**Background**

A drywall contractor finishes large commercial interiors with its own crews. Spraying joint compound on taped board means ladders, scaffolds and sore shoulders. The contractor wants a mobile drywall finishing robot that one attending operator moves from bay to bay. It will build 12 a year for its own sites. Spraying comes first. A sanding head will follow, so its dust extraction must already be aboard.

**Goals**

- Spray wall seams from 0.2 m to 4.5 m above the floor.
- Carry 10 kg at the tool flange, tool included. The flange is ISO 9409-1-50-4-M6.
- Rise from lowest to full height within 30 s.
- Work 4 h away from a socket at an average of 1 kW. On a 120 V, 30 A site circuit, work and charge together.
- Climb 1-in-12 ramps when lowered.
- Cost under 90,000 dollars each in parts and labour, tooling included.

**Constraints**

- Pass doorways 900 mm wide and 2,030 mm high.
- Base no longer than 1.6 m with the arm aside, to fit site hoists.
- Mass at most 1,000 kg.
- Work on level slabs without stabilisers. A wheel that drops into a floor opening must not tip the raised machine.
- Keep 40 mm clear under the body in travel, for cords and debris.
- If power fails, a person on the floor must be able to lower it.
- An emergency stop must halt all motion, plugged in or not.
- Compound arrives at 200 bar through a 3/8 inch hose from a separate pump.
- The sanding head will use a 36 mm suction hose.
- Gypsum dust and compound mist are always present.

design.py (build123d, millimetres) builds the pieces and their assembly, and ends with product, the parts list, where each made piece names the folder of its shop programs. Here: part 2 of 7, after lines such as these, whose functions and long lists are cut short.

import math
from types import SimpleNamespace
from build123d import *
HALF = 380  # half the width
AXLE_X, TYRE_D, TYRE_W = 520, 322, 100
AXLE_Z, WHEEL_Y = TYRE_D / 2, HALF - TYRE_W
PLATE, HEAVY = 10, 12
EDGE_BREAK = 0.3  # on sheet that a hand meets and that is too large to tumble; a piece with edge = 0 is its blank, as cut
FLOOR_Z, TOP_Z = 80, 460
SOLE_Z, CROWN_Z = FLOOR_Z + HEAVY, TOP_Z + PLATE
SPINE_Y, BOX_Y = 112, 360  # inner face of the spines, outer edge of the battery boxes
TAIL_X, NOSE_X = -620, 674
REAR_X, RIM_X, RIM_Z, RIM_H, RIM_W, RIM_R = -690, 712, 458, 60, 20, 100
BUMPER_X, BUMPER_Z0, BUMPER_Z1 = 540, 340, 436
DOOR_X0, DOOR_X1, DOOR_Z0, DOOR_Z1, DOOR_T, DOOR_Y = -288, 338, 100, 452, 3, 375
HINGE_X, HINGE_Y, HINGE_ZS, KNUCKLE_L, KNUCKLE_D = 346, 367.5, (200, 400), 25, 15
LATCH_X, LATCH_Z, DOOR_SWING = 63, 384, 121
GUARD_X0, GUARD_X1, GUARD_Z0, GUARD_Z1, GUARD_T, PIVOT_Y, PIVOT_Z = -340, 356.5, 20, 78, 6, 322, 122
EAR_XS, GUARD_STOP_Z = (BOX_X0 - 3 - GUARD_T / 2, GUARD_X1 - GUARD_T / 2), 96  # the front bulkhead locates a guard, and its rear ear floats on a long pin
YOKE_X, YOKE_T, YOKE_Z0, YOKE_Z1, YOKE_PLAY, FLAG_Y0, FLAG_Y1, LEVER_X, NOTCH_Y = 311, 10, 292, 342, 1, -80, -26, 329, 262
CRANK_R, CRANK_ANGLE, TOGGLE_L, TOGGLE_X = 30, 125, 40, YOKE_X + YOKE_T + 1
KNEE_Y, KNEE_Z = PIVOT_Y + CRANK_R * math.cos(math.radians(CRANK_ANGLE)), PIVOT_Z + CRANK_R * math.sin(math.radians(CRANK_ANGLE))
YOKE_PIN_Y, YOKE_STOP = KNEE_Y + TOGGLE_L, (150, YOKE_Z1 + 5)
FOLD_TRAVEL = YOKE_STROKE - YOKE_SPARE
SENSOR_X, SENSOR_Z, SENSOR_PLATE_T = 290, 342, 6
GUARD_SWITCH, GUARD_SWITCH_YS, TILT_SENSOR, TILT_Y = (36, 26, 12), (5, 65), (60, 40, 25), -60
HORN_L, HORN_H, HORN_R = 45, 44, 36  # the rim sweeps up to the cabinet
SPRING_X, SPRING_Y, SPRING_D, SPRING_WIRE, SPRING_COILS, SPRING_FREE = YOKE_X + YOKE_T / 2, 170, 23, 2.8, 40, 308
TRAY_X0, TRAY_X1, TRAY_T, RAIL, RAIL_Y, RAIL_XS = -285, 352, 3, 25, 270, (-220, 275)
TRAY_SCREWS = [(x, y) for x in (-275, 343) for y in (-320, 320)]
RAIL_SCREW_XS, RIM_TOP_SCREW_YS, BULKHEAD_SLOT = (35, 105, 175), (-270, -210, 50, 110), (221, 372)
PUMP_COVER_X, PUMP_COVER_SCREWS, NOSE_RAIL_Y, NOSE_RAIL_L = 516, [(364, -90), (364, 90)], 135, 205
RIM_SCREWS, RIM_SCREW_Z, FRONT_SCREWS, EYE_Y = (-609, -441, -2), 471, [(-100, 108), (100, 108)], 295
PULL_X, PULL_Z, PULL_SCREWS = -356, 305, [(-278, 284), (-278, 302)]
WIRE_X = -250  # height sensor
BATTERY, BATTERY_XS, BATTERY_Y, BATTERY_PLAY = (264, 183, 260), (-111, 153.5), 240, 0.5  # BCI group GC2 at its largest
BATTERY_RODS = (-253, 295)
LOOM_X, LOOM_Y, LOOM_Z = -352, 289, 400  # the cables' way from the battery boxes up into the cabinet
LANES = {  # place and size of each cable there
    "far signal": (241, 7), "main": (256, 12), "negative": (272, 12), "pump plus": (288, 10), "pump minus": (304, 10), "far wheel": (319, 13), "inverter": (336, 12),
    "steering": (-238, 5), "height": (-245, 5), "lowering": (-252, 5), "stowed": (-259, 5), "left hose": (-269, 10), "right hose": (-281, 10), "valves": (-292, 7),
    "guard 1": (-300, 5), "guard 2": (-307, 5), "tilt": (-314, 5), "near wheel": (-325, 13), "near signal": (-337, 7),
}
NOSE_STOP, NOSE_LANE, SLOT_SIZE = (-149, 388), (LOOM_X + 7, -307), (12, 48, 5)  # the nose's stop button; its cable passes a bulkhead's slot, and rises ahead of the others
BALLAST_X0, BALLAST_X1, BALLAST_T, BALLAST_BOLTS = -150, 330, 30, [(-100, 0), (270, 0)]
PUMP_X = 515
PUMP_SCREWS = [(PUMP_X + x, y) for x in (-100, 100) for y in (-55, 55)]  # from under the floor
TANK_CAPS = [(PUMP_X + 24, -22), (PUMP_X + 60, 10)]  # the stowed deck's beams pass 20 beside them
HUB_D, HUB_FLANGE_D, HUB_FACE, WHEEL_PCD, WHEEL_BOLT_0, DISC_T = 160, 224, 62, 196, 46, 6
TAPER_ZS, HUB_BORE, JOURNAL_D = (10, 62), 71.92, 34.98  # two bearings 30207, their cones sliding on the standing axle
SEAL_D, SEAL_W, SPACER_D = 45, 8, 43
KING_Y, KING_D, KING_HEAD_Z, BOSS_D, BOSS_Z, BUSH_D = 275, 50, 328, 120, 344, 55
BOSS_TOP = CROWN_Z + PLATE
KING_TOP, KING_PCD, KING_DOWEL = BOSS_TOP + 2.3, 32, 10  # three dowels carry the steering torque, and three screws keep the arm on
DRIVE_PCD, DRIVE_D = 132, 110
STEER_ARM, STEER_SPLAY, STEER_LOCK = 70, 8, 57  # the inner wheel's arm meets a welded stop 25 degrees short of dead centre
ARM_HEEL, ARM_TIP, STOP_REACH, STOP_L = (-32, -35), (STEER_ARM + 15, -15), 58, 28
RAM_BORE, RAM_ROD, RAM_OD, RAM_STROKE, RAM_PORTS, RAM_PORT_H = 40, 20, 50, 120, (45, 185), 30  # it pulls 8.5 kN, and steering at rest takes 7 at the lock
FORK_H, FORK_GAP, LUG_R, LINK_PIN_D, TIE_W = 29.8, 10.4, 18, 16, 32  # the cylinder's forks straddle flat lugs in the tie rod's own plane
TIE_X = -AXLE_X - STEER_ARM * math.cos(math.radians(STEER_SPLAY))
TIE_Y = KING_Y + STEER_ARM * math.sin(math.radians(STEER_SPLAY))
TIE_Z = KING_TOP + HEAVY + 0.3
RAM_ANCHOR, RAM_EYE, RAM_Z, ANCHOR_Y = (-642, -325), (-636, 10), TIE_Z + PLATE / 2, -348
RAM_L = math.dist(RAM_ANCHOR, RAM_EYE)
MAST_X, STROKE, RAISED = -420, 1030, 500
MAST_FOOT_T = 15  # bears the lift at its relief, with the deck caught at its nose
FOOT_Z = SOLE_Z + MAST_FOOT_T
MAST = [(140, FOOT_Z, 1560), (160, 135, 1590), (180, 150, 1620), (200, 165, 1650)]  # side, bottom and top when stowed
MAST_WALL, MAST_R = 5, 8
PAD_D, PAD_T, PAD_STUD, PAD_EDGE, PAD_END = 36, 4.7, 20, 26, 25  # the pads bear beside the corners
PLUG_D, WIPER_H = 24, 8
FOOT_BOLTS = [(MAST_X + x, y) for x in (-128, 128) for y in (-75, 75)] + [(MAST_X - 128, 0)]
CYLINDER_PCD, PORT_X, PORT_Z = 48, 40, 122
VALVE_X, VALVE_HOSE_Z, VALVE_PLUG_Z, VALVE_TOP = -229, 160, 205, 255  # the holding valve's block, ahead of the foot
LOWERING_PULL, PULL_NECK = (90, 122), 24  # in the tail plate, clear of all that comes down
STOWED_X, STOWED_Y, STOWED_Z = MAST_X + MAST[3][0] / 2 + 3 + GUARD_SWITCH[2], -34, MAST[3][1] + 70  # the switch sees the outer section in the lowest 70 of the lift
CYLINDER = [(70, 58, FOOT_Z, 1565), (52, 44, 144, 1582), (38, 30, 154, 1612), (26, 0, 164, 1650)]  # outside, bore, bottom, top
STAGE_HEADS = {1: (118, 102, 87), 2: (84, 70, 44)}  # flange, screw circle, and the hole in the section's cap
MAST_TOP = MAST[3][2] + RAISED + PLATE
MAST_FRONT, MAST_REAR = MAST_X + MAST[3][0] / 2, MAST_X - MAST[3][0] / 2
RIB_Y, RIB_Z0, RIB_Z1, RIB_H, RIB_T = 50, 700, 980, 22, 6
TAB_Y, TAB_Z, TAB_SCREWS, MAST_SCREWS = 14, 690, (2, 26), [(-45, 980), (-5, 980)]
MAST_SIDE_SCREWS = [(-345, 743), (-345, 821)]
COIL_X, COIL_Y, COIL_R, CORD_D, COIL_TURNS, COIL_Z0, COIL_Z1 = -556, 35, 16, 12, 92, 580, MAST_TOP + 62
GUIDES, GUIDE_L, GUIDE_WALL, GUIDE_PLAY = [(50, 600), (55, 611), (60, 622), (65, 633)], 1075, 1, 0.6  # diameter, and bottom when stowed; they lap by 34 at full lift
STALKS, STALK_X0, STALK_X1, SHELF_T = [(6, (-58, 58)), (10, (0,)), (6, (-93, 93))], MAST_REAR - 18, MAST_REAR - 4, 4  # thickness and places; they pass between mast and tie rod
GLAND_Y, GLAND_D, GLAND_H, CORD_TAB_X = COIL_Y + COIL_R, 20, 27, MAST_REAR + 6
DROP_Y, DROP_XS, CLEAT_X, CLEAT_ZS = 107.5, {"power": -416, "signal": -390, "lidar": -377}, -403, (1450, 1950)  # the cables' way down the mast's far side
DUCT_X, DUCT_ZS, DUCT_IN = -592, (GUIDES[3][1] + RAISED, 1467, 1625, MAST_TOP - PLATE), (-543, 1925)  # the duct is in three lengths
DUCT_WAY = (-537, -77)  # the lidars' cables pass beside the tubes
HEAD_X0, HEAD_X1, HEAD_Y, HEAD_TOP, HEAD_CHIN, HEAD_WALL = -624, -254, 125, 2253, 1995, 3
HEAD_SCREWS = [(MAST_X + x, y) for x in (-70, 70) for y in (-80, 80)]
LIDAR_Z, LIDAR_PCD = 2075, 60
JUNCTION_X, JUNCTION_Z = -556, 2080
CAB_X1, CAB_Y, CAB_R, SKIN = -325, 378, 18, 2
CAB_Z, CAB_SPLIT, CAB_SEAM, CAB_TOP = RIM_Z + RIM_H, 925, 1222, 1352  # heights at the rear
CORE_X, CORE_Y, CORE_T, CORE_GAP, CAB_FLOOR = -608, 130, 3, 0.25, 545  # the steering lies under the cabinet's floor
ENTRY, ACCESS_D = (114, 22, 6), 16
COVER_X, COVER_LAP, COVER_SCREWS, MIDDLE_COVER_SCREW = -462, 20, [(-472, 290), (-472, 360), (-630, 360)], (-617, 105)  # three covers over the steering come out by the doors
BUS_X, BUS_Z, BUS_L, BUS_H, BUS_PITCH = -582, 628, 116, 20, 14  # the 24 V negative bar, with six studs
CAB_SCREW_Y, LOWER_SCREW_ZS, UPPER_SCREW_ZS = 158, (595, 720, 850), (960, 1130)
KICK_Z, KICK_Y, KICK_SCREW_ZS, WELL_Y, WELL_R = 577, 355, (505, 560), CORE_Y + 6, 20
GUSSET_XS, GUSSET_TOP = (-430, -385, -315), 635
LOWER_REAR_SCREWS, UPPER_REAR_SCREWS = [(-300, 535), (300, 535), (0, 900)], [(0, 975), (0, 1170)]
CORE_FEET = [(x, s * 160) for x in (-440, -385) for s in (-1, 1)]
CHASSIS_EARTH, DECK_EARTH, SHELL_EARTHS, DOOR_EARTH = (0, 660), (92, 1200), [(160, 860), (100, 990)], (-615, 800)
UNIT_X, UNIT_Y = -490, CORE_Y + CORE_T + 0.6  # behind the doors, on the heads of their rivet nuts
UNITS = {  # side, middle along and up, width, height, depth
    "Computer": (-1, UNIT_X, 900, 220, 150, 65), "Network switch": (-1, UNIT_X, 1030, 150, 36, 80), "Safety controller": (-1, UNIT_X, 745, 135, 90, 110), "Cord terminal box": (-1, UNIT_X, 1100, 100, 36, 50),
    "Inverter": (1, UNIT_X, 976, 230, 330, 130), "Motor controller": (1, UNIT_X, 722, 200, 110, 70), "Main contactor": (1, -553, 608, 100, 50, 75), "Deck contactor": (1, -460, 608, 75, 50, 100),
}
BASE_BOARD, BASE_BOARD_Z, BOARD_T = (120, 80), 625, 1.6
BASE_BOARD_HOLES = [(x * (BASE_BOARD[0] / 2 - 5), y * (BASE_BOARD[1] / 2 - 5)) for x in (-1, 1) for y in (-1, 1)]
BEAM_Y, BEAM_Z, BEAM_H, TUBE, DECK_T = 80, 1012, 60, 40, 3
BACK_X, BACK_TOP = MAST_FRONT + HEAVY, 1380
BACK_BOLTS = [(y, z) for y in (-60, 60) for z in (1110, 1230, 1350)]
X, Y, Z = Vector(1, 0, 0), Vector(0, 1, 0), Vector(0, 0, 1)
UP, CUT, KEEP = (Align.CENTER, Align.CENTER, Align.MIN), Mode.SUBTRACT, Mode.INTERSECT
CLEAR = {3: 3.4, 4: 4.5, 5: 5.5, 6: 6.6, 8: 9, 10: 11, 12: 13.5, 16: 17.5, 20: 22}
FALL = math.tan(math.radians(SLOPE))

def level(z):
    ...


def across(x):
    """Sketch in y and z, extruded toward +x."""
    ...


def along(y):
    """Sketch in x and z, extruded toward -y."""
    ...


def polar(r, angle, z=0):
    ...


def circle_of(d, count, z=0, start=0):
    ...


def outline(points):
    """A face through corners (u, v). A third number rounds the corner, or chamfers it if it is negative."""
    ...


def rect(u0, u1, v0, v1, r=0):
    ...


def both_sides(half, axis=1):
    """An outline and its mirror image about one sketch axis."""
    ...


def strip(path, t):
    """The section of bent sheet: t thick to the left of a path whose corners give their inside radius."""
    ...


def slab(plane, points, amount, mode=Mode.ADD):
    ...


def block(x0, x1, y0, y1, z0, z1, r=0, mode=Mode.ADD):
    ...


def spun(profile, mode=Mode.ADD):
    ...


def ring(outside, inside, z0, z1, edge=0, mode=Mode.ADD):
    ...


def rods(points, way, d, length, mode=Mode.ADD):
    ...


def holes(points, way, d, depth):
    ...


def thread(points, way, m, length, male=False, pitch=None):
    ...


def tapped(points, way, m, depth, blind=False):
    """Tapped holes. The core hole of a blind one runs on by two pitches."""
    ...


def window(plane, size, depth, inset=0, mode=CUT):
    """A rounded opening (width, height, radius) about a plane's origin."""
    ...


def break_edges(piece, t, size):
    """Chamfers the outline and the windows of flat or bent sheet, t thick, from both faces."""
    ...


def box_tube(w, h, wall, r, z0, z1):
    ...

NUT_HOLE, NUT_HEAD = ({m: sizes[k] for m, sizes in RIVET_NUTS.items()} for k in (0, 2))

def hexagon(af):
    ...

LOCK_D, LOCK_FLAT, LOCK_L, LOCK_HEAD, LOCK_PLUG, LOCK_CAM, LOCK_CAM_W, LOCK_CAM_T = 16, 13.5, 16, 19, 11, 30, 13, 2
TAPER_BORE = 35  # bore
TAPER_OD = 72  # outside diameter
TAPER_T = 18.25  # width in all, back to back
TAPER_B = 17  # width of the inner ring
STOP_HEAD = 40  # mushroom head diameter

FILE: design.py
def make_bumper(edge=EDGE_BREAK):
    x, y, r = NOSE_X + PLATE + 6, HALF - 4, 80
    with BuildPart() as bumper:
        slab(level(BUMPER_Z0), strip([(BUMPER_X, -y), (x, -y, r), (x, y, r), (BUMPER_X, y)], 6), BUMPER_Z1 - BUMPER_Z0)
        slab(along(HALF), [(BUMPER_X, BUMPER_Z1, 8), (BUMPER_X + 8, BUMPER_Z0, 30), (x + 1, BUMPER_Z0), (x + 1, BUMPER_Z1)], 2 * HALF, KEEP)
        holes([(x, *NOSE_STOP)], -X, STOP_HEAD + 12, 6)  # the head enters it by 1 when pressed
        break_edges(bumper, 6, edge)
    return bumper.part


def make_rim():
    x, y, r = RIM_X - RIM_W / 2, HALF - RIM_W / 2, RIM_R - RIM_W / 2
    with BuildPart() as rim:
        with BuildLine() as path:
            FilletPolyline((REAR_X, -y, RIM_Z), (x, -y, RIM_Z), (x, y, RIM_Z), (REAR_X, y, RIM_Z), radius=r)
        with BuildSketch(across(REAR_X)):
            with Locations((-y, RIM_Z + RIM_H / 2)):
                RectangleRounded(RIM_W, RIM_H, 4)
                RectangleRounded(RIM_W - 4, RIM_H - 4, 2, mode=CUT)
        sweep(path=path.wire())
        for s in (-1, 1):
            holes([(u, s * HALF, RIM_SCREW_Z) for u in RIM_SCREWS], Y * -s, NUT_HOLE[4], 2)
        holes([(x, v, RIM_Z + RIM_H) for v in RIM_TOP_SCREW_YS], -Z, NUT_HOLE[4], 2)
    return rim.part


def make_rim_strip():
    with BuildPart() as band:
        slab(level(RIM_Z + 22), strip([(REAR_X, HALF), (RIM_X, HALF, RIM_R), (RIM_X, -HALF, RIM_R), (REAR_X, -HALF)], 2), 14)
    return band.part


def make_rim_plug():
    with BuildPart() as plug:
        slab(across(-2), rect(-RIM_W / 2, RIM_W / 2, -RIM_H / 2, RIM_H / 2, 4), 2)
        slab(across(0), rect(2 - RIM_W / 2, RIM_W / 2 - 2, 2 - RIM_H / 2, RIM_H / 2 - 2, 2), 14)
    return plug.part


def make_rim_horn():
    """Drawn at y = 0 to -HEAVY."""
    x, z = CAB_X1 + 0.5, RIM_Z + RIM_H
    with BuildPart() as horn:
        slab(along(0), [(x, z), (x + HORN_L, z), (x + HORN_L, z + 2), (x + 6.5, z + 2, HORN_R), (x + 6.5, z + HORN_H, 3), (x, z + HORN_H)], HEAVY)
    return horn.part


def make_lashing_eye():
    """Under the top plate, above the rear half of a rear wheel. Drawn at y = 0 to -PLATE."""
    with BuildPart() as eye:
        slab(along(0), [(-672, TOP_Z), (-672, 425, 8), (-655, 407, 12), (-630, 407, 12), (-620, 430, 6), (-585, 440, 6), (-585, TOP_Z)], PLATE)
        holes([(-646, 0, 432)], -Y, 26, PLATE)
    return eye.part


def make_well_gusset():
    """Stiffens the top plate's edge beside the mast. Drawn about y = 0."""
    rear, shoulder, toe = GUSSET_XS
    with BuildPart() as gusset:
        slab(along(RIB_T / 2), [(rear, CROWN_Z), (toe, CROWN_Z), (toe, CROWN_Z + 6), (shoulder, GUSSET_TOP, 8), (rear, GUSSET_TOP, 8)], RIB_T)
    return gusset.part


def make_rear_post():
    """The cabinet's rear walls are screwed to it."""
    with BuildPart() as plate:
        slab(across(REAR_X + SKIN), both_sides([(355, CROWN_Z), (355, 552, 6), (30, 552, 20), (30, 1190, 6)], 0), 6)
        tapped([(REAR_X + SKIN, y, z) for y, z in LOWER_REAR_SCREWS + UPPER_REAR_SCREWS + [CHASSIS_EARTH]], X, 5, 6)
    return plate.part


def make_side_door(edge=EDGE_BREAK):
    """Drawn at y = 0 to -DOOR_T."""
    with BuildPart() as door:
        slab(along(0), [(DOOR_X0, DOOR_Z1, 4), (DOOR_X0, 124), (-260, 124), (-260, DOOR_Z0, 4), (280, DOOR_Z0, 4), (280, 172, 4), (DOOR_X1, 172), (DOOR_X1, DOOR_Z1, 4)], DOOR_T)
        for z in HINGE_ZS:
            slab(along(0), rect(DOOR_X1, HINGE_X + 4, z + 1, z + KNUCKLE_L), DOOR_T)
        with BuildSketch(Plane((LATCH_X, 0, LATCH_Z), x_dir=Z, z_dir=-Y)) as cutout:
            Circle(LOCK_D / 2 + 0.15)
            Rectangle(2 * LOCK_D, LOCK_FLAT + 0.3, mode=KEEP)
        extrude(cutout.sketch, amount=DOOR_T, mode=CUT)
        holes([(x, 0, z) for x, z in PULL_SCREWS], -Y, CLEAR[5], DOOR_T)
        break_edges(door, DOOR_T, edge)
    return door.part


def make_door_pull():
    """Screwed behind the door's rear edge. Drawn at y = 0 to -DOOR_T."""
    (x, low), _ = PULL_SCREWS
    with BuildPart() as pull:
        slab(along(0), [(PULL_X, PULL_Z + 6, 5), (PULL_X, PULL_Z - 6, 5), (x - 10, PULL_Z - 8, 4), (x - 10, low - 9, 4), (x + 10, low - 9, 4), (x + 10, PULL_Z + 6, 4)], DOOR_T)
        tapped([(u, 0, z) for u, z in PULL_SCREWS], -Y, 5, DOOR_T)
    return pull.part


def make_hinge_knuckle(bore=8):
    with BuildPart() as knuckle:
        ring(KNUCKLE_D, bore, 0, KNUCKLE_L, 0.5)
    return knuckle.part


def make_door_knuckle():
    return make_hinge_knuckle(8.3)


def make_latch_tab():
    """The cam laps it by 8. Drawn at y = 0 to -HEAVY."""
    edge = LATCH_Z + LOCK_CAM - 8
    with BuildPart() as tab:
        slab(along(0), [(LATCH_X - 18, RIM_Z), (LATCH_X - 18, edge, 8), (LATCH_X + 18, edge, 8), (LATCH_X + 18, RIM_Z)], HEAVY)
    return tab.part


def from_pivot(points):
    return [(PIVOT_Y + p[0], PIVOT_Z + p[1], *p[2:]) for p in points]


def make_pothole_guard():
    """Drawn at y = 0 to -GUARD_T, lowered, with a toe toward the rear wheel."""
    heel = EAR_XS[0] - GUARD_T
    with BuildPart() as guard:
        slab(along(0), [(GUARD_X0, GUARD_Z0), (GUARD_X1, GUARD_Z0), (GUARD_X1, GUARD_Z1), (heel, GUARD_Z1, 4), (heel, GUARD_Z0 + 32, 10), (GUARD_X0, GUARD_Z0 + 10, 4)], GUARD_T)
    return guard.part


def make_guard_ear():
    """Drawn on the far side, about x = 0. Its shoulder bears under the stop, in line with the guard"""
    out, shoulder, low = HALF - GUARD_T - PIVOT_Y, GUARD_STOP_Z - PIVOT_Z, GUARD_Z0 - PIVOT_Z
    with BuildPart() as ear:
        slab(across(-GUARD_T / 2), from_pivot([(out, low), (out, shoulder), (18, shoulder, 4), (18, 18, 17), (-18, 18, 17), (-18, -18, 12), (20, -56, 6), (out - 9, -56, 3), (out - 9, low)]), GUARD_T)
        holes([(-GUARD_T / 2, PIVOT_Y, PIVOT_Z)], X, 12.3, GUARD_T)
    return ear.part


def make_guard_stop():
    """Welded on a bulkhead, it takes the machine's weight past the pivot. Drawn at x = 0 to PLATE, on the far side."""
    with BuildPart() as stop:
        slab(across(0), [(PIVOT_Y + 24, GUARD_STOP_Z), (HALF - GUARD_T - 1, GUARD_STOP_Z), (HALF - GUARD_T - 1, GUARD_STOP_Z + 14, 4), (BOX_Y, GUARD_STOP_Z + 30, 4), (PIVOT_Y + 24, GUARD_STOP_Z + 30, 4)], PLATE)
    return stop.part


def make_guard_lever():
    """Drawn at x = 0 to PLATE, on the far side."""
    inner = HALF - GUARD_T - PIVOT_Y
    with BuildPart() as lever:
        slab(across(0), from_pivot([(inner, -66), (inner, -30, 10), (0, 40, 12), (-32, 40, 14), (-32, 10, 12), (inner - 8, -46, 6), (inner - 8, -66)]), PLATE)
        holes([(0, KNEE_Y, KNEE_Z)], X, 12, PLATE)
    return lever.part


def make_guard_link():
    """Drawn about x = 0 and the middle between its pins."""
    with BuildPart() as link:
        slab(across(-GUARD_T / 2), rect(-TOGGLE_L / 2 - 13, TOGGLE_L / 2 + 13, -13, 13, 12), GUARD_T)
        holes([(-GUARD_T / 2, s * TOGGLE_L / 2, 0) for s in (-1, 1)], X, 12.3, GUARD_T)
    return link.part


def make_guard_yoke():
    """A bar through the spines with guide lugs, two tongues for the springs, two arms for the links, and the flag that the deck presses. All but the flag is"""
    lug, eye, top = SPINE_Y - YOKE_PLAY, 13, BEAM_Z - RAISED + FOLD_TRAVEL
    half = [(lug - 20, YOKE_Z0, 5), (lug - 20, 220, 3), (lug, 220, -3), (lug, YOKE_Z0), (SPRING_Y - 6, YOKE_Z0), (SPRING_Y - 6, 152, -3), (SPRING_Y + 6, 152, -3), (SPRING_Y + 6, YOKE_Z0),
            (NOTCH_Y + 15, YOKE_Z0, 20), (YOKE_PIN_Y - eye - 2, KNEE_Z - eye, 12), (YOKE_PIN_Y + eye, KNEE_Z - eye, 12), (YOKE_PIN_Y + eye, YOKE_Z1, 40),
            (lug, YOKE_Z1), (lug, 400, 3), (lug - 20, 400, 3), (lug - 20, YOKE_Z1, 5)]
    with BuildPart() as yoke:
        slab(across(YOKE_X), both_sides(half, 0), YOKE_T)
        slab(across(YOKE_X), rect(FLAG_Y0, FLAG_Y1, YOKE_Z1 - 10, top, 3), YOKE_T)
        holes([(YOKE_X, s * YOKE_PIN_Y, KNEE_Z) for s in (-1, 1)], X, 12, YOKE_T)
    return yoke.part


def sensor_screws(size, y, x, z=SENSOR_Z):
    return [(x, y + s * (size[0] / 2 - 6), z) for s in (-1, 1)]


def make_sensor_plate():
    """Between the spines, behind the yoke."""
    with BuildPart() as plate:
        slab(across(SENSOR_X), rect(-SPINE_Y, SPINE_Y, SENSOR_Z - 25, SENSOR_Z + 22), SENSOR_PLATE_T)
        holes(sensor_screws(TILT_SENSOR, TILT_Y, SENSOR_X) + [p for y in GUARD_SWITCH_YS for p in sensor_screws(GUARD_SWITCH, y, SENSOR_X)], X, CLEAR[4], SENSOR_PLATE_T)
    return plate.part


def make_sensor(size):
    """A potted switch or sensor; z = 0 is its back, and its lead leaves toward +y."""
    w, h, d = size
    with BuildPart() as sensor:
        block(-w / 2, w / 2, -h / 2, h / 2, 0, d, 3)
        rods([(0, h / 2, d / 2)], Y, 8, 6)
        tapped([(s * (w / 2 - 6), 0, 0) for s in (-1, 1)], Z, 4, 8)
    return sensor.part


def make_guard_spring():
    with BuildPart() as spring:
        ring(SPRING_D, SPRING_D - 2 * SPRING_WIRE, 0, YOKE_Z0 - SOLE_Z)
    return spring.part


def make_tray(edge=EDGE_BREAK):
    with BuildPart() as tray:
        block(TRAY_X0, TRAY_X1, 5 - BOX_Y, BOX_Y - 5, CROWN_Z, CROWN_Z + TRAY_T, 4)
        holes([(x, y, CROWN_Z) for x, y in TRAY_SCREWS + [(WIRE_X, -38), (WIRE_X, 38)]], Z, CLEAR[5], TRAY_T)
        holes([(WIRE_X, 0, CROWN_Z)], Z, 12, TRAY_T)
        block(YOKE_X - 1.5, YOKE_X + YOKE_T + 1.5, FLAG_Y0 - 3, FLAG_Y1 + 3, CROWN_Z, CROWN_Z + TRAY_T, 2, CUT)
        break_edges(tray, TRAY_T, edge)
    return tray.part


def make_tray_rail(length, screws=()):
    with BuildPart() as rail:
        box_tube(RAIL, RAIL, 2, 2, -length / 2, length / 2)
        for z in screws:
            holes([(0, RAIL / 2, z)], -Y, NUT_HOLE[4], 2)
    return rail.part


def make_long_tray_rail():
    return make_tray_rail(RAIL_XS[1] - RAIL_XS[0] + RAIL, [x - sum(RAIL_XS) / 2 for x in RAIL_SCREW_XS])


def make_cross_tray_rail():
    return make_tray_rail(2 * RAIL_Y - RAIL)


def make_nose_rail():
    return make_tray_rail(NOSE_RAIL_L)


def make_pump_cover():
    """Ahead of the tray, over the pump motor's terminals."""
    with BuildPart() as cover:
        block(TRAY_X1 + 3, PUMP_COVER_X, -SPINE_Y - PLATE, NOSE_RAIL_Y + RAIL / 2 + 4, CROWN_Z, CROWN_Z + TRAY_T, 4)
        holes([(x, y, CROWN_Z) for x, y in PUMP_COVER_SCREWS], Z, CLEAR[5], TRAY_T)
    return cover.part


def make_ballast():
    with BuildPart() as plate:
        block(BALLAST_X0, BALLAST_X1, -100, 100, SOLE_Z, SOLE_Z + BALLAST_T, 15)
        holes([(x, y, SOLE_Z) for x, y in BALLAST_BOLTS], Z, 12, BALLAST_T)
    return plate.part


def make_battery():
    l, w, h = BATTERY
    with BuildPart() as battery:
        block(-l / 2, l / 2, -w / 2, w / 2, 0, h, 10)
        rods([(-95, -60, h), (95, 60, h)], Z, 18, 20)
        rods([(x, -60, h) for x in (-40, 10, 60)], Z, 30, 12)
    return battery.part


def make_terminal_fuse():
    """Clamped on the battery's post, with the cable's stud toward +y."""
    with BuildPart() as fuse:
        ring(30, 18, 4, 20)
        block(-12, 12, 11, 42, 4, 22, 3)
    return fuse.part


def make_battery_frame():
    """Locates two batteries on the floor."""
    l, w = BATTERY[0] / 2 + BATTERY_PLAY, BATTERY[1] / 2 + BATTERY_PLAY
    rear, front = BATTERY_XS[0] - l, BATTERY_XS[1] + l
    with BuildPart() as frame:
        slab(level(0), both_sides([(rear - 25, -w - 14, 10), (front + 12, -w - 14, 10), (front + 12, -28, 6), (front + 22, -18, 6)]), 6)
        block(rear, front, -w, w, 0, 6, 8, CUT)
        block(BATTERY_RODS[0] - 5.5, BATTERY_RODS[1] + 5.5, -10, 10, 0, 6, 3, CUT)
    return frame.part


def make_battery_bar():
    with BuildPart() as bar:
        block(BATTERY_RODS[0] - 11, BATTERY_RODS[1] + 11, -15, 15, 0, 6, 4)
        holes([(x, 0, 0) for x in BATTERY_RODS], Z, CLEAR[8], 6)
    return bar.part


def make_power_unit():
    with BuildPart() as unit:
        block(PUMP_X - 125, PUMP_X + 125, -76, 76, SOLE_Z, 190, 8)  # manifold with the valves
        rods([(PUMP_X - 62, 0, 190)], Z, 122, 250)  # motor
        rods([(PUMP_X - 62, y, 440) for y in (-25, 25)], Z, 12, 14)
        block(PUMP_X + 4, PUMP_X + 125, -104, 104, 190, 492, 20)  # tank: 7 l, of which the lift takes 5
        rods([(x, y, 492) for x, y in TANK_CAPS], Z, 34, 26)
        rods([(PUMP_X - 125, y, 160) for y in (-45, 0, 45)], -X, 22, 14)
        tapped([(x, y, SOLE_Z) for x, y in PUMP_SCREWS], Z, 8, 16)
    return unit.part


def make_height_sensor():
    with BuildPart() as sensor:
        block(-25, 25, -46, 46, -70, 0, 6)
        ring(8, 0, 0, 12)
        tapped([(0, -38, 0), (0, 38, 0)], -Z, 5, 10)
    return sensor.part


# ================================================================ wheels and steering
# Wheels, hubs and drives: z is the axle, from the tyre's inner face outward.
def wheel_bolts(z):
    return circle_of(WHEEL_PCD, 5, z, WHEEL_BOLT_0)


def make_tyre():
    r = TYRE_D / 2
    with BuildPart() as tyre:
        grooves = [p for z in (32, 68) for p in ((r, z - 2), (r - 2, z - 1.5), (r - 2, z + 1.5), (r, z + 2))]
        spun([(133, 0), (r, 1, 9), *grooves, (r, TYRE_W - 1, 9), (133, TYRE_W)])
        with Locations((0, 0, TYRE_W / 2)), PolarLocations(r, 20):
            Box(4, 3, 44, rotation=(35, 0, 0), mode=CUT)
    return tyre.part


def make_wheel_rim():
    top = HUB_FACE + DISC_T
    with BuildPart() as rim:
        spun([(128, 2), (133, 2), (133, TYRE_W - 1), (127, TYRE_W - 1), (122, top, 8), (HUB_D / 2, top), (HUB_D / 2, HUB_FACE), (128, HUB_FACE)])
        holes(wheel_bolts(top), -Z, CLEAR[12], DISC_T)
    return rim.part


def make_wheel_arc():
    top, start, span = HUB_FACE + DISC_T, WHEEL_BOLT_0 + 9, 126
    with BuildPart() as arc:
        section = [(82, top), (113, top), (121.5, top + 9), (125, TYRE_W - 4), (121, TYRE_W - 4), (117.5, top + 11), (111, top + 4), (82, top + 4)]
        revolve(Plane.XZ.rotated((0, 0, start)) * outline(section), Axis.Z, span)
        holes(wheel_bolts(top)[1:2], Z, 25, 4)
    return arc.part


def make_front_hub():
    od, w = HUB_BORE, TAPER_T
    r = HUB_D / 2 - 0.1
    with BuildPart() as hub:
        spun([(od / 2, 0, -1), (52, 0, -1), (52, HUB_FACE - 12), (HUB_FLANGE_D / 2, HUB_FACE - 12, -1), (HUB_FLANGE_D / 2, HUB_FACE, -1), (r, HUB_FACE), (r, 90, -3), (66, 90), (62, 86), (od / 2, 86, -1),
              (od / 2, TAPER_ZS[1]), (32, TAPER_ZS[1]), (32, TAPER_ZS[0] + w), (od / 2, TAPER_ZS[0] + w)])
        tapped(wheel_bolts(HUB_FACE), -Z, 12, 12)
    return hub.part


def make_stub_axle():
    """Its end bolt clamps both cones and their spacer against the shoulder, on which the seal runs."""
    end = TAPER_ZS[1] + TAPER_T - 0.5
    with BuildPart() as axle:
        spun([(0, SPINE_Y - WHEEL_Y), (25, SPINE_Y - WHEEL_Y, -1), (25, -4, -1), (SEAL_D / 2, -4), (SEAL_D / 2, TAPER_ZS[0], -1), (JOURNAL_D / 2, TAPER_ZS[0]), (JOURNAL_D / 2, end, -1), (0, end)])
        tapped([(0, 0, end)], -Z, 12, 24, blind=True)
    return axle.part


def make_bearing_spacer():
    """Between the cones, faced to suit its hub for 0.05 of end play with the bolt tight"""
    with BuildPart() as spacer:
        ring(SPACER_D, TAPER_BORE + 0.2, TAPER_ZS[0] + TAPER_B, TAPER_ZS[1] + TAPER_T - TAPER_B, 0.5)
    return spacer.part


def make_hub_seal():
    """The lip points toward the bearing, at +z."""
    r, lip = TAPER_OD / 2 + 0.1, SEAL_D / 2
    with BuildPart() as seal:
        spun([(lip + 1, 0), (r, 0), (r, SEAL_W, -0.8), (r - 2, SEAL_W), (r - 2, 2), (lip + 3, 2), (lip + 3, SEAL_W - 1), (lip + 1, SEAL_W - 1), (lip, SEAL_W - 2), (lip, SEAL_W - 3), (lip + 1, 3)])
    return seal.part


def make_hub_cap():
    r = HUB_BORE / 2 + 0.75
    with BuildPart() as cap:
        spun([(r - 4, 81), (r, 81, -1), (r, 86), (39, 86), (39, 89), (31, 89), (29, 106, 17), (0, 108), (0, 105), (26, 103, 14), (28, 86), (r - 4, 86)])
    return cap.part


def make_wheel_drive_case():
    face = KING_Y + 1 - WHEEL_Y
    with BuildPart() as case:
        spun([(0, -130), (DRIVE_D / 2 - 8, -130, 4), (DRIVE_D / 2 - 8, -100), (DRIVE_D / 2, -100, -2), (DRIVE_D / 2, face), (76, face), (76, face + 14, -1), (50, face + 14), (50, 70), (0, 70)])
        tapped(circle_of(DRIVE_PCD, 6, face), Z, 8, 14)
    return case.part


def make_wheel_drive_hub():
    r = HUB_D / 2 - 0.1
    with BuildPart() as hub:
        spun([(50.05, 12), (72, 12), (72, HUB_FACE - 12), (HUB_FLANGE_D / 2, HUB_FACE - 12), (HUB_FLANGE_D / 2, HUB_FACE), (r, HUB_FACE), (r, 94, 5), (68, 94), (66, 91), (58, 91), (56, 95), (0, 96), (0, 70.1), (50.05, 70.1)])
        tapped(wheel_bolts(HUB_FACE), -Z, 12, 12)
    return hub.part


def make_kingpin_boss(bore=BUSH_D):
    lead_in = 1 + (BUSH_D - bore) / 2
    with BuildPart() as boss:
        spun([(bore / 2, BOSS_Z, -lead_in), (BOSS_D / 2, BOSS_Z, -4), (BOSS_D / 2, TOP_Z), (40, TOP_Z), (40, BOSS_TOP, -1), (bore / 2, BOSS_TOP, -lead_in)])
    return boss.part


def make_kingpin_bush():
    """The flange lies under z = 0."""
    with BuildPart() as bush:
        spun([(KING_D / 2, -2), (34, -2), (34, 0), (BUSH_D / 2, 0), (BUSH_D / 2, 40, -0.5), (KING_D / 2, 40)])
    return bush.part


def make_kingpin():
    r = KING_D / 2 - 0.03
    with BuildPart() as pin:
        spun([(0, KING_HEAD_Z), (50, KING_HEAD_Z, -1), (50, BOSS_Z - 2, -1), (r, BOSS_Z - 2), (r, KING_TOP, -1), (0, KING_TOP)])
        tapped(circle_of(KING_PCD, 3, KING_TOP), -Z, 8, 16, blind=True)
        holes(circle_of(KING_PCD, 3, KING_TOP, 60), -Z, KING_DOWEL, HEAVY)
    return pin.part


def make_knuckle_plate():
    """In the wheel's frame, y up."""
    face = KING_Y + 1 - WHEEL_Y
    with BuildPart() as plate:
        slab(level(face - HEAVY), both_sides([(82, -82, 60), (82, 50, 60), (42, KING_HEAD_Z - AXLE_Z)], 0), HEAVY)
        holes([(0, 0, face)], -Z, DRIVE_D + 0.6, HEAVY)
        holes(circle_of(DRIVE_PCD, 6, face), -Z, CLEAR[8], HEAVY)
    return plate.part


def make_knuckle_gusset():
    """Between the plate's inner face and the kingpin's head; in the wheel's frame."""
    back, head = KING_Y + 1 - WHEEL_Y - HEAVY, KING_HEAD_Z - AXLE_Z
    with BuildPart() as gusset:
        slab(across(-HEAVY / 2), [(DRIVE_D / 2 + 8, back), (head, back), (head, back - 36), (head - 20, back - 36), (DRIVE_D / 2 + 8, back - 8)], HEAVY)
    return gusset.part


def make_steering_arm(splay):
    """Points along +x from the kingpin; screws and dowels are clocked by the splay."""
    with BuildPart() as arm:
        slab(level(0), both_sides([(*ARM_HEEL, 24), (*ARM_TIP, 13)]), HEAVY)
        holes(circle_of(KING_PCD, 3, 0, 60 + splay), Z, CLEAR[8], HEAVY)
        with Locations(*circle_of(KING_PCD, 3, HEAVY - 5, 60 + splay)):
            Cone(4, 9, 5, align=UP, mode=CUT)
        holes(circle_of(KING_PCD, 3, 0, splay), Z, KING_DOWEL + 0.03, HEAVY)
        holes([(STEER_ARM, 0, 0)], Z, LINK_PIN_D, HEAVY)
    return arm.part


def make_link_pin():
    """Welded in the steering arm from below."""
    top = HEAVY + PLATE + 0.6
    with BuildPart() as pin:
        ring(LINK_PIN_D - 0.03, 0, 0, top, 0.8)
        tapped([(0, 0, top)], -Z, 8, 13, blind=True)
    return pin.part


def make_far_steering_arm():
    return make_steering_arm(STEER_SPLAY)


def make_near_steering_arm():
    return make_steering_arm(-STEER_SPLAY)


def make_steering_stop():
    """Stands on the top plate, under the tie rod; the arm's edge meets its end at x = 0"""
    with BuildPart() as stop:
        slab(along(HEAVY / 2), [(0, CROWN_Z), (STOP_L, CROWN_Z), (STOP_L, TIE_Z - 2.6, -12), (0, TIE_Z - 2.6)], HEAVY)
    return stop.part


def ram_travel(s):
    """How far the cylinder runs out until the wheel on side s is the inner one, at its stop."""
    inner, king = Vector(-AXLE_X, s * KING_Y) + polar(STEER_ARM, 180 - s * (STEER_SPLAY + STEER_LOCK)), Vector(-AXLE_X, -s * KING_Y)
    span = inner - king
    spread = math.acos((span.length ** 2 + STEER_ARM ** 2 - (2 * TIE_Y) ** 2) / (2 * span.length * STEER_ARM))
    outer = king + span.normalized().rotate(Axis.Z, s * math.degrees(spread)) * STEER_ARM
    way = (inner - outer).normalized() * s
    eye = (inner + outer) / 2 + way.cross(Z) * (RAM_EYE[0] - TIE_X) + way * RAM_EYE[1]
    return (eye - Vector(*RAM_ANCHOR)).length - RAM_L


def make_tie_rod():
    (x, y), front, back, end = RAM_EYE, TIE_X + TIE_W / 2, TIE_X - TIE_W / 2, TIE_Y + 14
    with BuildPart() as rod:
        slab(level(TIE_Z), [(front, -end, 14), (front, end, 14), (back, end, 14), (back, y + 90, 40), (x - LUG_R, y + LUG_R, 14), (x - LUG_R, y - LUG_R, 14), (back, y - LUG_R, 10), (back, -end, 14)], PLATE)
        holes([(TIE_X, s * TIE_Y, TIE_Z) for s in (-1, 1)] + [(x, y, TIE_Z)], Z, LINK_PIN_D + 2, PLATE)
    return rod.part


def make_ram_anchor():
    """Welded into the corner between its foot and the rear post."""
    (x, y), post = RAM_ANCHOR, REAR_X + SKIN + 6
    with BuildPart() as lug:
        slab(level(TIE_Z), [(post, ANCHOR_Y), (x + LUG_R + 10, ANCHOR_Y), (x + LUG_R, y + LUG_R, 14), (post, y + LUG_R)], PLATE)
        holes([(x, y, TIE_Z)], Z, LINK_PIN_D + 2, PLATE)
    return lug.part

def make_anchor_foot():
    with BuildPart() as foot:
        slab(along(ANCHOR_Y), [(REAR_X + SKIN + 6, CROWN_Z), (RAM_ANCHOR[0] + 35, CROWN_Z), (RAM_ANCHOR[0] + 35, TIE_Z + PLATE + 8, 6), (REAR_X + SKIN + 6, TIE_Z + PLATE + 8)], PLATE)
    return foot.part


def ram_fork(x, way):
    """A clevis round a pin at x, with its root toward way."""
    r = LUG_R - 2
    slab(level(-FORK_H / 2), both_sides([(x - r * way, -r, r - 1), (x + 34 * way, -r)]), FORK_H)
    block(*sorted((x - LUG_R * way, x + (LUG_R + 4) * way)), -LUG_R, LUG_R, -FORK_GAP / 2, FORK_GAP / 2, mode=CUT)
    holes([(x, 0, -FORK_H / 2)], Z, LINK_PIN_D + 0.05, FORK_H)


def make_ram_barrel():
    """Along +x from its pin, with its elbows toward -y."""
    with BuildPart() as barrel:
        ram_fork(0, 1)
        rods([(32, 0, 0)], X, RAM_OD, 200)
        rods([(x, 0, 15) for x in RAM_PORTS], Z, 18, RAM_PORT_H - 6)
        rods([(x, 0, RAM_PORT_H) for x in RAM_PORTS], -Y, 14, 22)
        holes([(50, 0, 0)], X, RAM_BORE, RAM_STROKE + 30)
        holes([(50, 0, 0)], X, RAM_ROD + 0.1, 200)
    return barrel.part


def make_ram_rod():
    """At either lock the piston has 4 to spare."""
    piston = 50 + (RAM_STROKE - ram_travel(1) - ram_travel(-1)) / 2
    with BuildPart() as rod:
        ram_fork(RAM_L, -1)
        rods([(piston, 0, 0)], X, RAM_BORE - 0.1, 30)
        rods([(piston, 0, 0)], X, RAM_ROD, RAM_L - 32 - piston)
    return rod.part


# ================================================================ mast
def pad_places(stage, upper):
    """Where the wear pads seat on a section, and the way that they face."""
    side, z0, z1 = MAST[stage]
    if stage == (3 if upper else 0):
        return []
    out, spread, z, way = (side / 2, side / 2 - PAD_EDGE, z1 - PAD_END, 1) if upper else (side / 2 - MAST_WALL, MAST[stage - 1][0] / 2 - PAD_EDGE, z0 + PAD_END, -1)
    return [(n * out + Z.cross(n) * (s * spread) + Z * z, n * way) for n in (X, Y, -X, -Y) for s in (-1, 1)]


def make_mast_section(stage):
    side, z0, z1 = MAST[stage]
    with BuildPart() as tube:
        box_tube(side, side, MAST_WALL, MAST_R, z0, z1)
        for at, way in pad_places(stage, True):
            holes([at], -way, PAD_STUD, MAST_WALL)
        for at, way in pad_places(stage, False):
            tapped([at - way * MAST_WALL], way, PLUG_D, MAST_WALL)
        if stage == 0:
            holes([(side / 2, 0, PORT_Z)], -X, 22, MAST_WALL)
        if stage == 3:
            tapped([(side / 2, y, z - RAISED) for y, z in MAST_SCREWS], -X, 5, MAST_WALL)
            tapped([(CLEAT_X - MAST_X, side / 2, z - RAISED) for z in CLEAT_ZS], -Y, 5, MAST_WALL)
            tapped([(x - MAST_X, -side / 2, z - RAISED) for x, z in MAST_SIDE_SCREWS], Y, 5, MAST_WALL)
    return tube.part


def make_inner_mast_section():
    return make_mast_section(0)


def make_second_mast_section():
    return make_mast_section(1)


def make_third_mast_section():
    return make_mast_section(2)


def make_outer_mast_section():
    return make_mast_section(3)


def make_wear_pad():
    """Faced to suit its tubes, to 0.3 of play, and greased."""
    r = PAD_STUD / 2 + 0.04
    with BuildPart() as pad:
        spun([(0, -PAD_T), (r, -PAD_T, -0.5), (r, 0), (PAD_D / 2, 0), (PAD_D / 2, PAD_T, -1), (0, PAD_T)])
    return pad.part


def make_wear_plug():
    """Screwed through the wall from outside until the play is taken up, and changed with the mast in place"""
    with BuildPart() as plug:
        ring(PLUG_D, 0, -MAST_WALL, PAD_T, 0.5)
        slab(level(-MAST_WALL), hexagon(10), 4, CUT)
        thread([(0, 0, -MAST_WALL)], Z, PLUG_D, MAST_WALL + PAD_T, male=True)
    return plug.part


def make_mast_wiper(stage):
    """Oiled felt in a section's mouth, which keeps the dust from the pads"""
    side, z, _ = MAST[stage]
    with BuildPart() as wiper:
        block(MAST_WALL - side / 2, side / 2 - MAST_WALL, MAST_WALL - side / 2, side / 2 - MAST_WALL, z, z + WIPER_H, MAST_R - MAST_WALL)
        half = MAST[stage - 1][0] / 2
        block(-half, half, -half, half, z, z + WIPER_H, MAST_R, CUT)
    return wiper.part


def make_mast_foot():
    with BuildPart() as plate:
        block(MAST_X - 150, MAST_X + 150, -100, 100, SOLE_Z, FOOT_Z, 10)
        holes([(x, y, SOLE_Z) for x, y in FOOT_BOLTS], Z, CLEAR[12], MAST_FOOT_T)
        holes([p + X * MAST_X for p in circle_of(CYLINDER_PCD, 4, SOLE_Z, 45)], Z, CLEAR[8], MAST_FOOT_T)
    return plate.part


def make_mast_cap():
    with BuildPart() as plate:
        block(MAST_REAR + 2, MAST_FRONT - 2, -98, 98, MAST_TOP - PLATE, MAST_TOP, MAST_R)
        holes([(MAST_X, 0, MAST_TOP)], -Z, CLEAR[20], PLATE)
        tapped([(x, y, MAST_TOP) for x, y in HEAD_SCREWS], -Z, 6, PLATE)
    return plate.part


def make_stage_cap(stage):
    """Welded into the top of a middle section; the cylinder's stage is screwed to it."""
    half, z0, z1 = MAST[stage][0] / 2 - MAST_WALL - 0.2, CYLINDER[stage][3], MAST[stage][2]
    with BuildPart() as plate:
        block(-half, half, -half, half, z0, z1, MAST_R - MAST_WALL)
        holes([(0, 0, z0)], Z, STAGE_HEADS[stage][2], z1 - z0)
        holes(circle_of(STAGE_HEADS[stage][1], 4, z0, 45), Z, CLEAR[6], z1 - z0)
    return plate.part


def make_second_mast_cap():
    return make_stage_cap(1)


def make_third_mast_cap():
    return make_stage_cap(2)


def make_carriage_plate(edge=EDGE_BREAK):
    with BuildPart() as plate:
        slab(across(MAST_FRONT), rect(-85, 85, BEAM_Z, BACK_TOP, 8), HEAVY)
        tapped([(BACK_X, y, z) for y, z in BACK_BOLTS], -X, 10, HEAVY)
        break_edges(plate, HEAVY, edge)
    return plate.part


def make_mast_rib():
    with BuildPart() as rib:
        slab(along(RIB_Y + RIB_T / 2), [(MAST_FRONT, RIB_Z0), (MAST_FRONT + RIB_H, RIB_Z0 + 55, 20), (MAST_FRONT + RIB_H, RIB_Z1 - 30, 20), (MAST_FRONT, RIB_Z1)], RIB_T)
    return rib.part


def make_mast_tab():
    with BuildPart() as tab:
        slab(across(MAST_FRONT), rect(TAB_Y - 24, TAB_Y + 24, TAB_Z - 15, TAB_Z + 15, 4), RIB_T)
        tapped([(MAST_FRONT + RIB_T, y, TAB_Z) for y in TAB_SCREWS], -X, 5, RIB_T)
    return tab.part


def make_mast_fin():
    with BuildPart() as fin:
        slab(across(MAST_FRONT), [(44, 640, 4), (104, 640, 4), (104, 900, 4), (88, 900, 4), (79, 700), (79, 674, 4), (44, 674, 4)], DECK_T)
        holes([(MAST_FRONT, 88, 656)], X, 12, DECK_T)
    return fin.part


def make_duct(k, edge=0):
    y, z0, z1 = MAST[3][0] / 2 - MAST_R, DUCT_ZS[k] + 2 * bool(k), DUCT_ZS[k + 1]
    with BuildPart() as duct:
        slab(level(z0), strip([(MAST_REAR, y), (DUCT_X, y, 3), (DUCT_X, -y, 3), (MAST_REAR, -y)], SKIN), z1 - z0)
        if k == 2:
            holes([(JUNCTION_X, -y, JUNCTION_Z + s * 30) for s in (-1, 1)], Y, NUT_HOLE[4], SKIN)
            holes([(DUCT_IN[0], -y, DUCT_IN[1])], Y, 30, SKIN)
        break_edges(duct, SKIN, edge)
    return duct.part


def make_lower_cable_duct(edge=EDGE_BREAK):
    return make_duct(0, edge)


def make_middle_cable_duct():
    return make_duct(1)


def make_cable_duct(edge=EDGE_BREAK):
    return make_duct(2, edge)


def guide_holes(stage, z, t, edge):
    """Where only a thin web would be left toward the edge, the holes are open to it."""
    d = GUIDES[stage][0] + 0.2
    holes([(COIL_X, s * COIL_Y, z) for s in (-1, 1)], Z, d, t)
    if abs(edge - COIL_X) - d / 2 < t:
        for s in (-1, 1):
            block(*sorted((COIL_X, edge)), s * COIL_Y - 12, s * COIL_Y + 12, z, z + t, mode=CUT)


def make_guide_stalk(stage):
    """Drawn about y = 0, stowed. It stands on the mast's foot, or on the hem of its section that the next one leaves bare"""
    (side, z, _), top = MAST[stage], GUIDES[stage][1]
    end = MAST_X - side / 2 + 40 * (stage == 2)  # the third section's pair laps its sides
    toe = [(STALK_X0, z, 8), (end, z), (end, z + 13), (STALK_X1, z + 13, 2)] if stage else [(STALK_X0, z), (STALK_X1, z)]
    with BuildPart() as stalk:
        slab(along(STALKS[stage][0] / 2), [*toe, (STALK_X1, top), (STALK_X0, top)], STALKS[stage][0])
    return stalk.part


def make_guide_shelf(stage):
    """Holds a pair of tubes by their lower ends. The lowest is notched for the stalk that rises through it, and for the key of the foot's middle screw"""
    (d, z), (t, ys) = GUIDES[stage], STALKS[stage]
    half = max(COIL_Y + d / 2 + 6, ys[-1] + t / 2 + 3)
    with BuildPart() as shelf:
        block(DUCT_X, STALK_X1, -half, half, z, z + SHELF_T, 3)
        guide_holes(stage, z, SHELF_T, STALK_X1)
        if stage == 0:
            notch = STALKS[1][0] / 2 + 5
            block(STALK_X0 - 6, MAST_REAR, -notch, notch, z, z + SHELF_T, 2, CUT)
            holes([(*FOOT_BOLTS[-1], z)], Z, 13, SHELF_T)
    return shelf.part


def make_duct_plate():
    """One in each end of the duct holds the outer tubes"""
    y = MAST[3][0] / 2 - MAST_R - SKIN
    with BuildPart() as plate:
        slab(level(0), both_sides([(MAST_REAR, y), (DUCT_X + SKIN, y, 3)]), DECK_T)
        guide_holes(3, 0, DECK_T, DUCT_X + SKIN)
        holes([(*DUCT_WAY, 0)], Z, 20, DECK_T)
    return plate.part


def make_guide_tube(stage):
    d = GUIDES[stage][0]
    with BuildPart() as tube:
        ring(d, d - 2 * GUIDE_WALL, 0, GUIDE_L)
    return tube.part


def make_guide_ring(stage):
    """Bonded over a tube's upper end, at z = 0: it slides in the next tube, and its funnel leads the cord in"""
    r, outside = GUIDES[stage][0] / 2, (GUIDES[stage][0] + GUIDES[1][0] - GUIDES[0][0] - GUIDE_PLAY) / 2 - GUIDE_WALL
    with BuildPart() as funnel:
        spun([(r + 0.1, -15), (outside, -15), (outside, 6), (outside - 1, 6), (r - GUIDE_WALL, 1), (r - GUIDE_WALL, 0), (r + 0.1, 0)])
    return funnel.part


def make_cord_tab():
    """On the mast's cap; the cords hang from its glands"""
    with BuildPart() as tab:
        slab(across(CORD_TAB_X), both_sides([(GLAND_Y + 18, MAST_TOP), (GLAND_Y + 18, COIL_Z1 + 18, 10)], 0), DECK_T)
        holes([(CORD_TAB_X, s * GLAND_Y, COIL_Z1) for s in (-1, 1)], X, GLAND_D + 0.5, DECK_T)
    return tab.part


def make_cord_cleat():
    """z = 0 is the mast's face, and x is the machine's."""
    with BuildPart() as cleat:
        block(-24, 32, -10, 10, 0, 15, 2)
        for name, x in DROP_XS.items():
            d = 5 if name == "lidar" else CORD_D
            holes([(x - CLEAT_X, -10, DROP_Y - MAST[3][0] / 2)], Y, d, 20)
        holes([(0, 0, 0)], Z, CLEAR[5], 15)
    return cleat.part


def make_junction_box():
    y = MAST_R - MAST[3][0] / 2 - NUT_HEAD[4]
    with BuildPart() as box:
        slab(along(y), rect(JUNCTION_X - 28, JUNCTION_X + 28, JUNCTION_Z - 37, JUNCTION_Z + 37, 4), 3)
        slab(along(y), rect(JUNCTION_X - 28, JUNCTION_X + 28, JUNCTION_Z - 22, JUNCTION_Z + 22, 4), 46)
        rods([(JUNCTION_X + s * 15, y - 30, JUNCTION_Z - 22) for s in (-1, 1)], -Z, 15, 22)
        rods([(JUNCTION_X + 28, y - 30, JUNCTION_Z)], X, 15, 22)
        holes([(JUNCTION_X, y, JUNCTION_Z + s * 30) for s in (-1, 1)], -Y, CLEAR[4], 3)
    return box.part


def make_cylinder_stage(stage):
    od, bore, z0, z1 = CYLINDER[stage]
    with BuildPart() as tube:
        ring(od, 0, z0, z1)
        if stage:
            ring(CYLINDER[stage - 1][1] - 0.1, 0, z0, z0 + 40)  # piston
        if stage in STAGE_HEADS:
            ring(STAGE_HEADS[stage][0], 0, z1 - 12, z1)
            tapped(circle_of(STAGE_HEADS[stage][1], 4, z1, 45), -Z, 6, 12)
        if bore:
            inner = CYLINDER[stage + 1]
            ring(bore, 0, inner[2], inner[2] + 40 + STROKE, mode=CUT)
            ring(inner[0] + 0.1, 0, inner[2], z1, mode=CUT)
        else:
            ring(20, 0, z1, z1 + 34)
            thread([(0, 0, z1)], Z, 20, 34, male=True)
        if stage == 0:
            rods([(0, 0, PORT_Z)], X, 28, PORT_X)
            tapped([(PORT_X, 0, PORT_Z)], -X, 18, 16)
            tapped(circle_of(CYLINDER_PCD, 4, z0, 45), Z, 8, 18)
    return tube.part


def make_holding_valve():
    """Its stem is screwed into the cylinder's port through the mast's wall, and turns in the block until it is tight"""
    port = MAST_X + PORT_X
    with BuildPart() as valve:
        rods([(port, 0, PORT_Z)], -X, 18, 12)
        rods([(port, 0, PORT_Z)], X, 20, VALVE_X - port)
        slab(Plane((VALVE_X - 25, 0, PORT_Z), x_dir=Y, z_dir=-X), hexagon(27), 14)
        block(VALVE_X - 25, VALVE_X + 25, -20, 20, PORT_Z - 20, VALVE_HOSE_Z + 15, 2)
        rods([(VALVE_X, 0, VALVE_HOSE_Z)], X, 16, 40)  # hose nipple
        rods([(VALVE_X, 0, VALVE_PLUG_Z - 25)], Z, 38, 50)  # coil
        block(VALVE_X - 14, VALVE_X + 14, -45, 0, VALVE_PLUG_Z - 14, VALVE_PLUG_Z + 14, 2)  # its plug
        rods([(VALVE_X, 0, VALVE_HOSE_Z)], Z, 13, VALVE_TOP - VALVE_HOSE_Z)  # cartridge, with the seat of the pull cable
        thread([(port, 0, PORT_Z)], -X, 18, 12, male=True)
    return valve.part


def make_lowering_handle():
    """z = 0 is the plate's face. It is drawn at rest, where the valve's spring holds it"""
    with BuildPart() as handle:
        ring(12, 0, -PULL_NECK, 0)
        slab(level(0), hexagon(17), 6)
        ring(8, 0, 6, 42)
        rods([(-35, 0, 42)], X, 16, 70)
        thread([(0, 0, 0)], -Z, 12, PULL_NECK, male=True)
    return handle.part


def make_switch_post():
    """Carries the stowed switch, on the mast's foot"""
    w, h, _ = GUARD_SWITCH
    with BuildPart() as post:
        slab(across(STOWED_X), [(STOWED_Y - w / 2, FOOT_Z), (STOWED_Y + w / 2, FOOT_Z), (STOWED_Y + w / 2, STOWED_Z + h / 2, 4), (STOWED_Y - w / 2, STOWED_Z + h / 2, 4)], SENSOR_PLATE_T)
        holes(sensor_screws(GUARD_SWITCH, STOWED_Y, STOWED_X, STOWED_Z), X, CLEAR[4], SENSOR_PLATE_T)
    return post.part


def make_mast_head():
    w = HEAD_WALL
    with BuildPart() as head:
        block(HEAD_X0, HEAD_X1, -HEAD_Y, HEAD_Y, HEAD_CHIN, HEAD_TOP, 16)
        fillet(head.edges().group_by(Axis.Z)[-1], 8)
        block(HEAD_X0 + w, HEAD_X1 - w, w - HEAD_Y, HEAD_Y - w, HEAD_CHIN + w, HEAD_TOP - w - 1, 16 - w, CUT)
        slab(along(HEAD_Y), [(HEAD_X0, 2128), (-346, 2097, 10), (-298, HEAD_CHIN), (HEAD_X0, HEAD_CHIN)], 2 * HEAD_Y, CUT)
        rods([(x, y, MAST_TOP) for x, y in HEAD_SCREWS], Z, 22, HEAD_TOP - MAST_TOP - 1)
        holes([(x, y, MAST_TOP + 6) for x, y in HEAD_SCREWS], Z, 15, HEAD_TOP - MAST_TOP)
        holes([(x, y, MAST_TOP) for x, y in HEAD_SCREWS], Z, CLEAR[6], 6)
        holes([p + X * MAST_X for p in circle_of(LIDAR_PCD, 4, HEAD_TOP)], -Z, CLEAR[4], w + 1)
        holes([(HEAD_X1, p.X, LIDAR_Z + p.Y) for p in circle_of(LIDAR_PCD, 4)], -X, CLEAR[4], w)
        holes([(MAST_X, 0, HEAD_TOP)], -Z, 16, w + 1)
        holes([(HEAD_X1, 0, LIDAR_Z)], -X, 16, w)
    return head.part


def make_lidar_case(d, h):
    with BuildPart() as case:
        spun([(0, 0), (d / 2, 0), (d / 2, 0.16 * h), (d / 2 - 4, 0.16 * h), (d / 2 - 4, 0.74 * h), (d / 2, 0.74 * h), (d / 2, h, 3), (0, h)])
        tapped(circle_of(LIDAR_PCD, 4), Z, 4, 8)
    return case.part


def make_lidar_window(d, h):
    with BuildPart() as window:
        ring(d - 1, d - 8, 0.16 * h, 0.74 * h)
    return window.part


# ================================================================ cabinet
def flange_holes(w, h, z=0):
    return [(u * min(w / 2 - 15, 45), v * (h / 2 + 8), z) for v in (-1, 1) for u in (-1, 1)]


def unit_screws(name):
    side, x, z, w, h, _ = UNITS[name]
    return [(x + u, side * (CORE_Y + CORE_T), z + v) for u, v, _ in flange_holes(w, h)]


def cover_screws(s, z):
    return [(x, s * y, z) for x, y in COVER_SCREWS + [MIDDLE_COVER_SCREW]]


def bus_screws(y):
    return [(BUS_X, y, BUS_Z + s * (BUS_L / 2 - 6)) for s in (-1, 1)]


def seam_z(x):
    return CAB_SEAM - FALL * (x - REAR_X)


def make_core_wall(s):
    """The mounting plate for the electronics on one side of the mast."""
    x, y = CAB_X1 - SKIN - NUT_HEAD[5], CORE_Y + CORE_T
    with BuildPart() as core:
        path = [(CORE_X + CORE_T, s * CORE_GAP), (CORE_X + CORE_T, s * CORE_Y, 3), (x, s * CORE_Y, 3), (x, s * 180)]
        slab(level(CROWN_Z), strip(path[::s], CORE_T), CAB_SEAM - CROWN_Z)
        rear, front = CORE_X + 2 * CORE_T + 1, x - 2 * CORE_T - 1
        slab(along(HALF), [(REAR_X, seam_z(rear)), (rear, seam_z(rear)), (front, seam_z(front)), (0, seam_z(front)), (0, CAB_TOP), (REAR_X, CAB_TOP)], 2 * HALF, CUT)
        block(CORE_X - 1, -470, -200, 200, CROWN_Z, CAB_FLOOR, mode=CUT)  # the steering passes here
        holes([(CORE_X, s * GLAND_Y, COIL_Z0)], X, GLAND_D + 0.5, CORE_T)
        holes([p for name, unit in UNITS.items() if unit[0] == s for p in unit_screws(name)], Y * -s, NUT_HOLE[5], CORE_T)
        holes([(x, s * CAB_SCREW_Y, z) for z in KICK_SCREW_ZS + LOWER_SCREW_ZS + UPPER_SCREW_ZS], -X, NUT_HOLE[5], CORE_T)
        if s < 0:
            tapped([(UNIT_X + u, -y, BASE_BOARD_Z + v) for u, v in BASE_BOARD_HOLES], Y, 3, CORE_T)
            tapped(bus_screws(-y), Y, 4, CORE_T)
    return core.part


def make_near_core_wall():
    return make_core_wall(-1)


def make_far_core_wall():
    return make_core_wall(1)


def make_core_foot():
    """Drawn on the far side, about the middle of its length."""
    y, x = CORE_Y + CORE_T, (CORE_FEET[2][0] - CORE_FEET[0][0]) / 2
    with BuildPart() as foot:
        slab(across(-x - 15), strip([(y, CROWN_Z + 40), (y, CROWN_Z, 3), (y + 42, CROWN_Z)], CORE_T), 2 * x + 30)
        holes([(s * x, CORE_FEET[1][1], CROWN_Z) for s in (-1, 1)], Z, CLEAR[6], CORE_T)
    return foot.part


def make_cabinet_floor():
    """Drawn on the far side, about z = 0. It is open over the steering, and the core's feet are reached through its plugged holes"""
    wall, flange, y, r = REAR_X + SKIN + 0.5, CAB_X1 - SKIN - NUT_HEAD[5] - CORE_T, CORE_Y + CORE_T, CAB_R - 0.5
    front, side, ledge, edge, (u, v) = CAB_X1 - SKIN - 0.5, CAB_Y - SKIN - 0.5, CORE_X - 8, COVER_X - COVER_LAP, MIDDLE_COVER_SCREW
    with BuildPart() as floor:
        slab(level(-SKIN / 2), [(ledge, CORE_GAP), (CORE_X, CORE_GAP), (CORE_X, y, 3 + CORE_T), (flange, y, 3), (flange, 180.5), (front, 180.5), (front, side, r), (wall, side, r), (wall, 356.5),
                                (wall + 7, 356.5), (wall + 7, 351), (edge, 351, 10), (edge, y + 8, 10), (ledge, y + 8, 10), (u - 9, v + 9, 5), (u - 9, v - 9, 5), (ledge, v - 20, 5)], SKIN)
        window(Plane((LOOM_X, LOOM_Y, -SKIN / 2), x_dir=Y, z_dir=Z), ENTRY, SKIN)
        holes([(*p, -SKIN / 2) for p in CORE_FEET if p[1] > 0], Z, ACCESS_D, SKIN)
        holes(cover_screws(1, -SKIN / 2), Z, NUT_HOLE[4], SKIN)
    return floor.part


def make_steering_cover():
    """Over a steering arm, and on the near side the cylinder with its hoses. Drawn on the far side, about z = 0"""
    with BuildPart() as cover:
        block(REAR_X + SKIN + 7.5, COVER_X, CORE_Y + CORE_T + 1, COVER_SCREWS[-1][1] + 7, -SKIN / 2, SKIN / 2, 4)
        holes([(x, y, -SKIN / 2) for x, y in COVER_SCREWS], Z, CLEAR[4], SKIN)
    return cover.part


def make_middle_steering_cover():
    """Behind the core, over the cylinder's eye. Drawn about z = 0"""
    (x, y), half = MIDDLE_COVER_SCREW, CORE_Y + CORE_T + 0.5
    with BuildPart() as cover:
        block(REAR_X + SKIN + 7.5, CORE_X - 1, -half, half, -SKIN / 2, SKIN / 2, 2)
        holes([(x, s * y, -SKIN / 2) for s in (-1, 1)], Z, CLEAR[4], SKIN)
    return cover.part


def lanes_of(s):
    return [(y, d) for y, d in LANES.values() if y * s > 0]


def make_cable_entry(s):
    """z = 0 is the floor's upper face."""
    with BuildPart() as entry:
        for depth, inset in ((2, -3), (-SKIN - 1, -0.25)):
            window(Plane((LOOM_X, s * LOOM_Y, 0), x_dir=Y, z_dir=Z), ENTRY, depth, inset, Mode.ADD)
        for y, d in lanes_of(s):
            holes([(LOOM_X, y, 2)], -Z, d + 0.5, SKIN + 3)
        if s < 0:
            holes([(*NOSE_LANE, 2)], -Z, 5.5, SKIN + 3)
    return entry.part


def make_blanking_plug():
    with BuildPart() as plug:
        spun([(0, -SKIN - 2), (ACCESS_D / 2 + 0.25, -SKIN - 2, -0.8), (ACCESS_D / 2 + 0.25, 0), (ACCESS_D / 2 + 3, 0), (ACCESS_D / 2 + 3, 2), (0, 2)])
    return plug.part
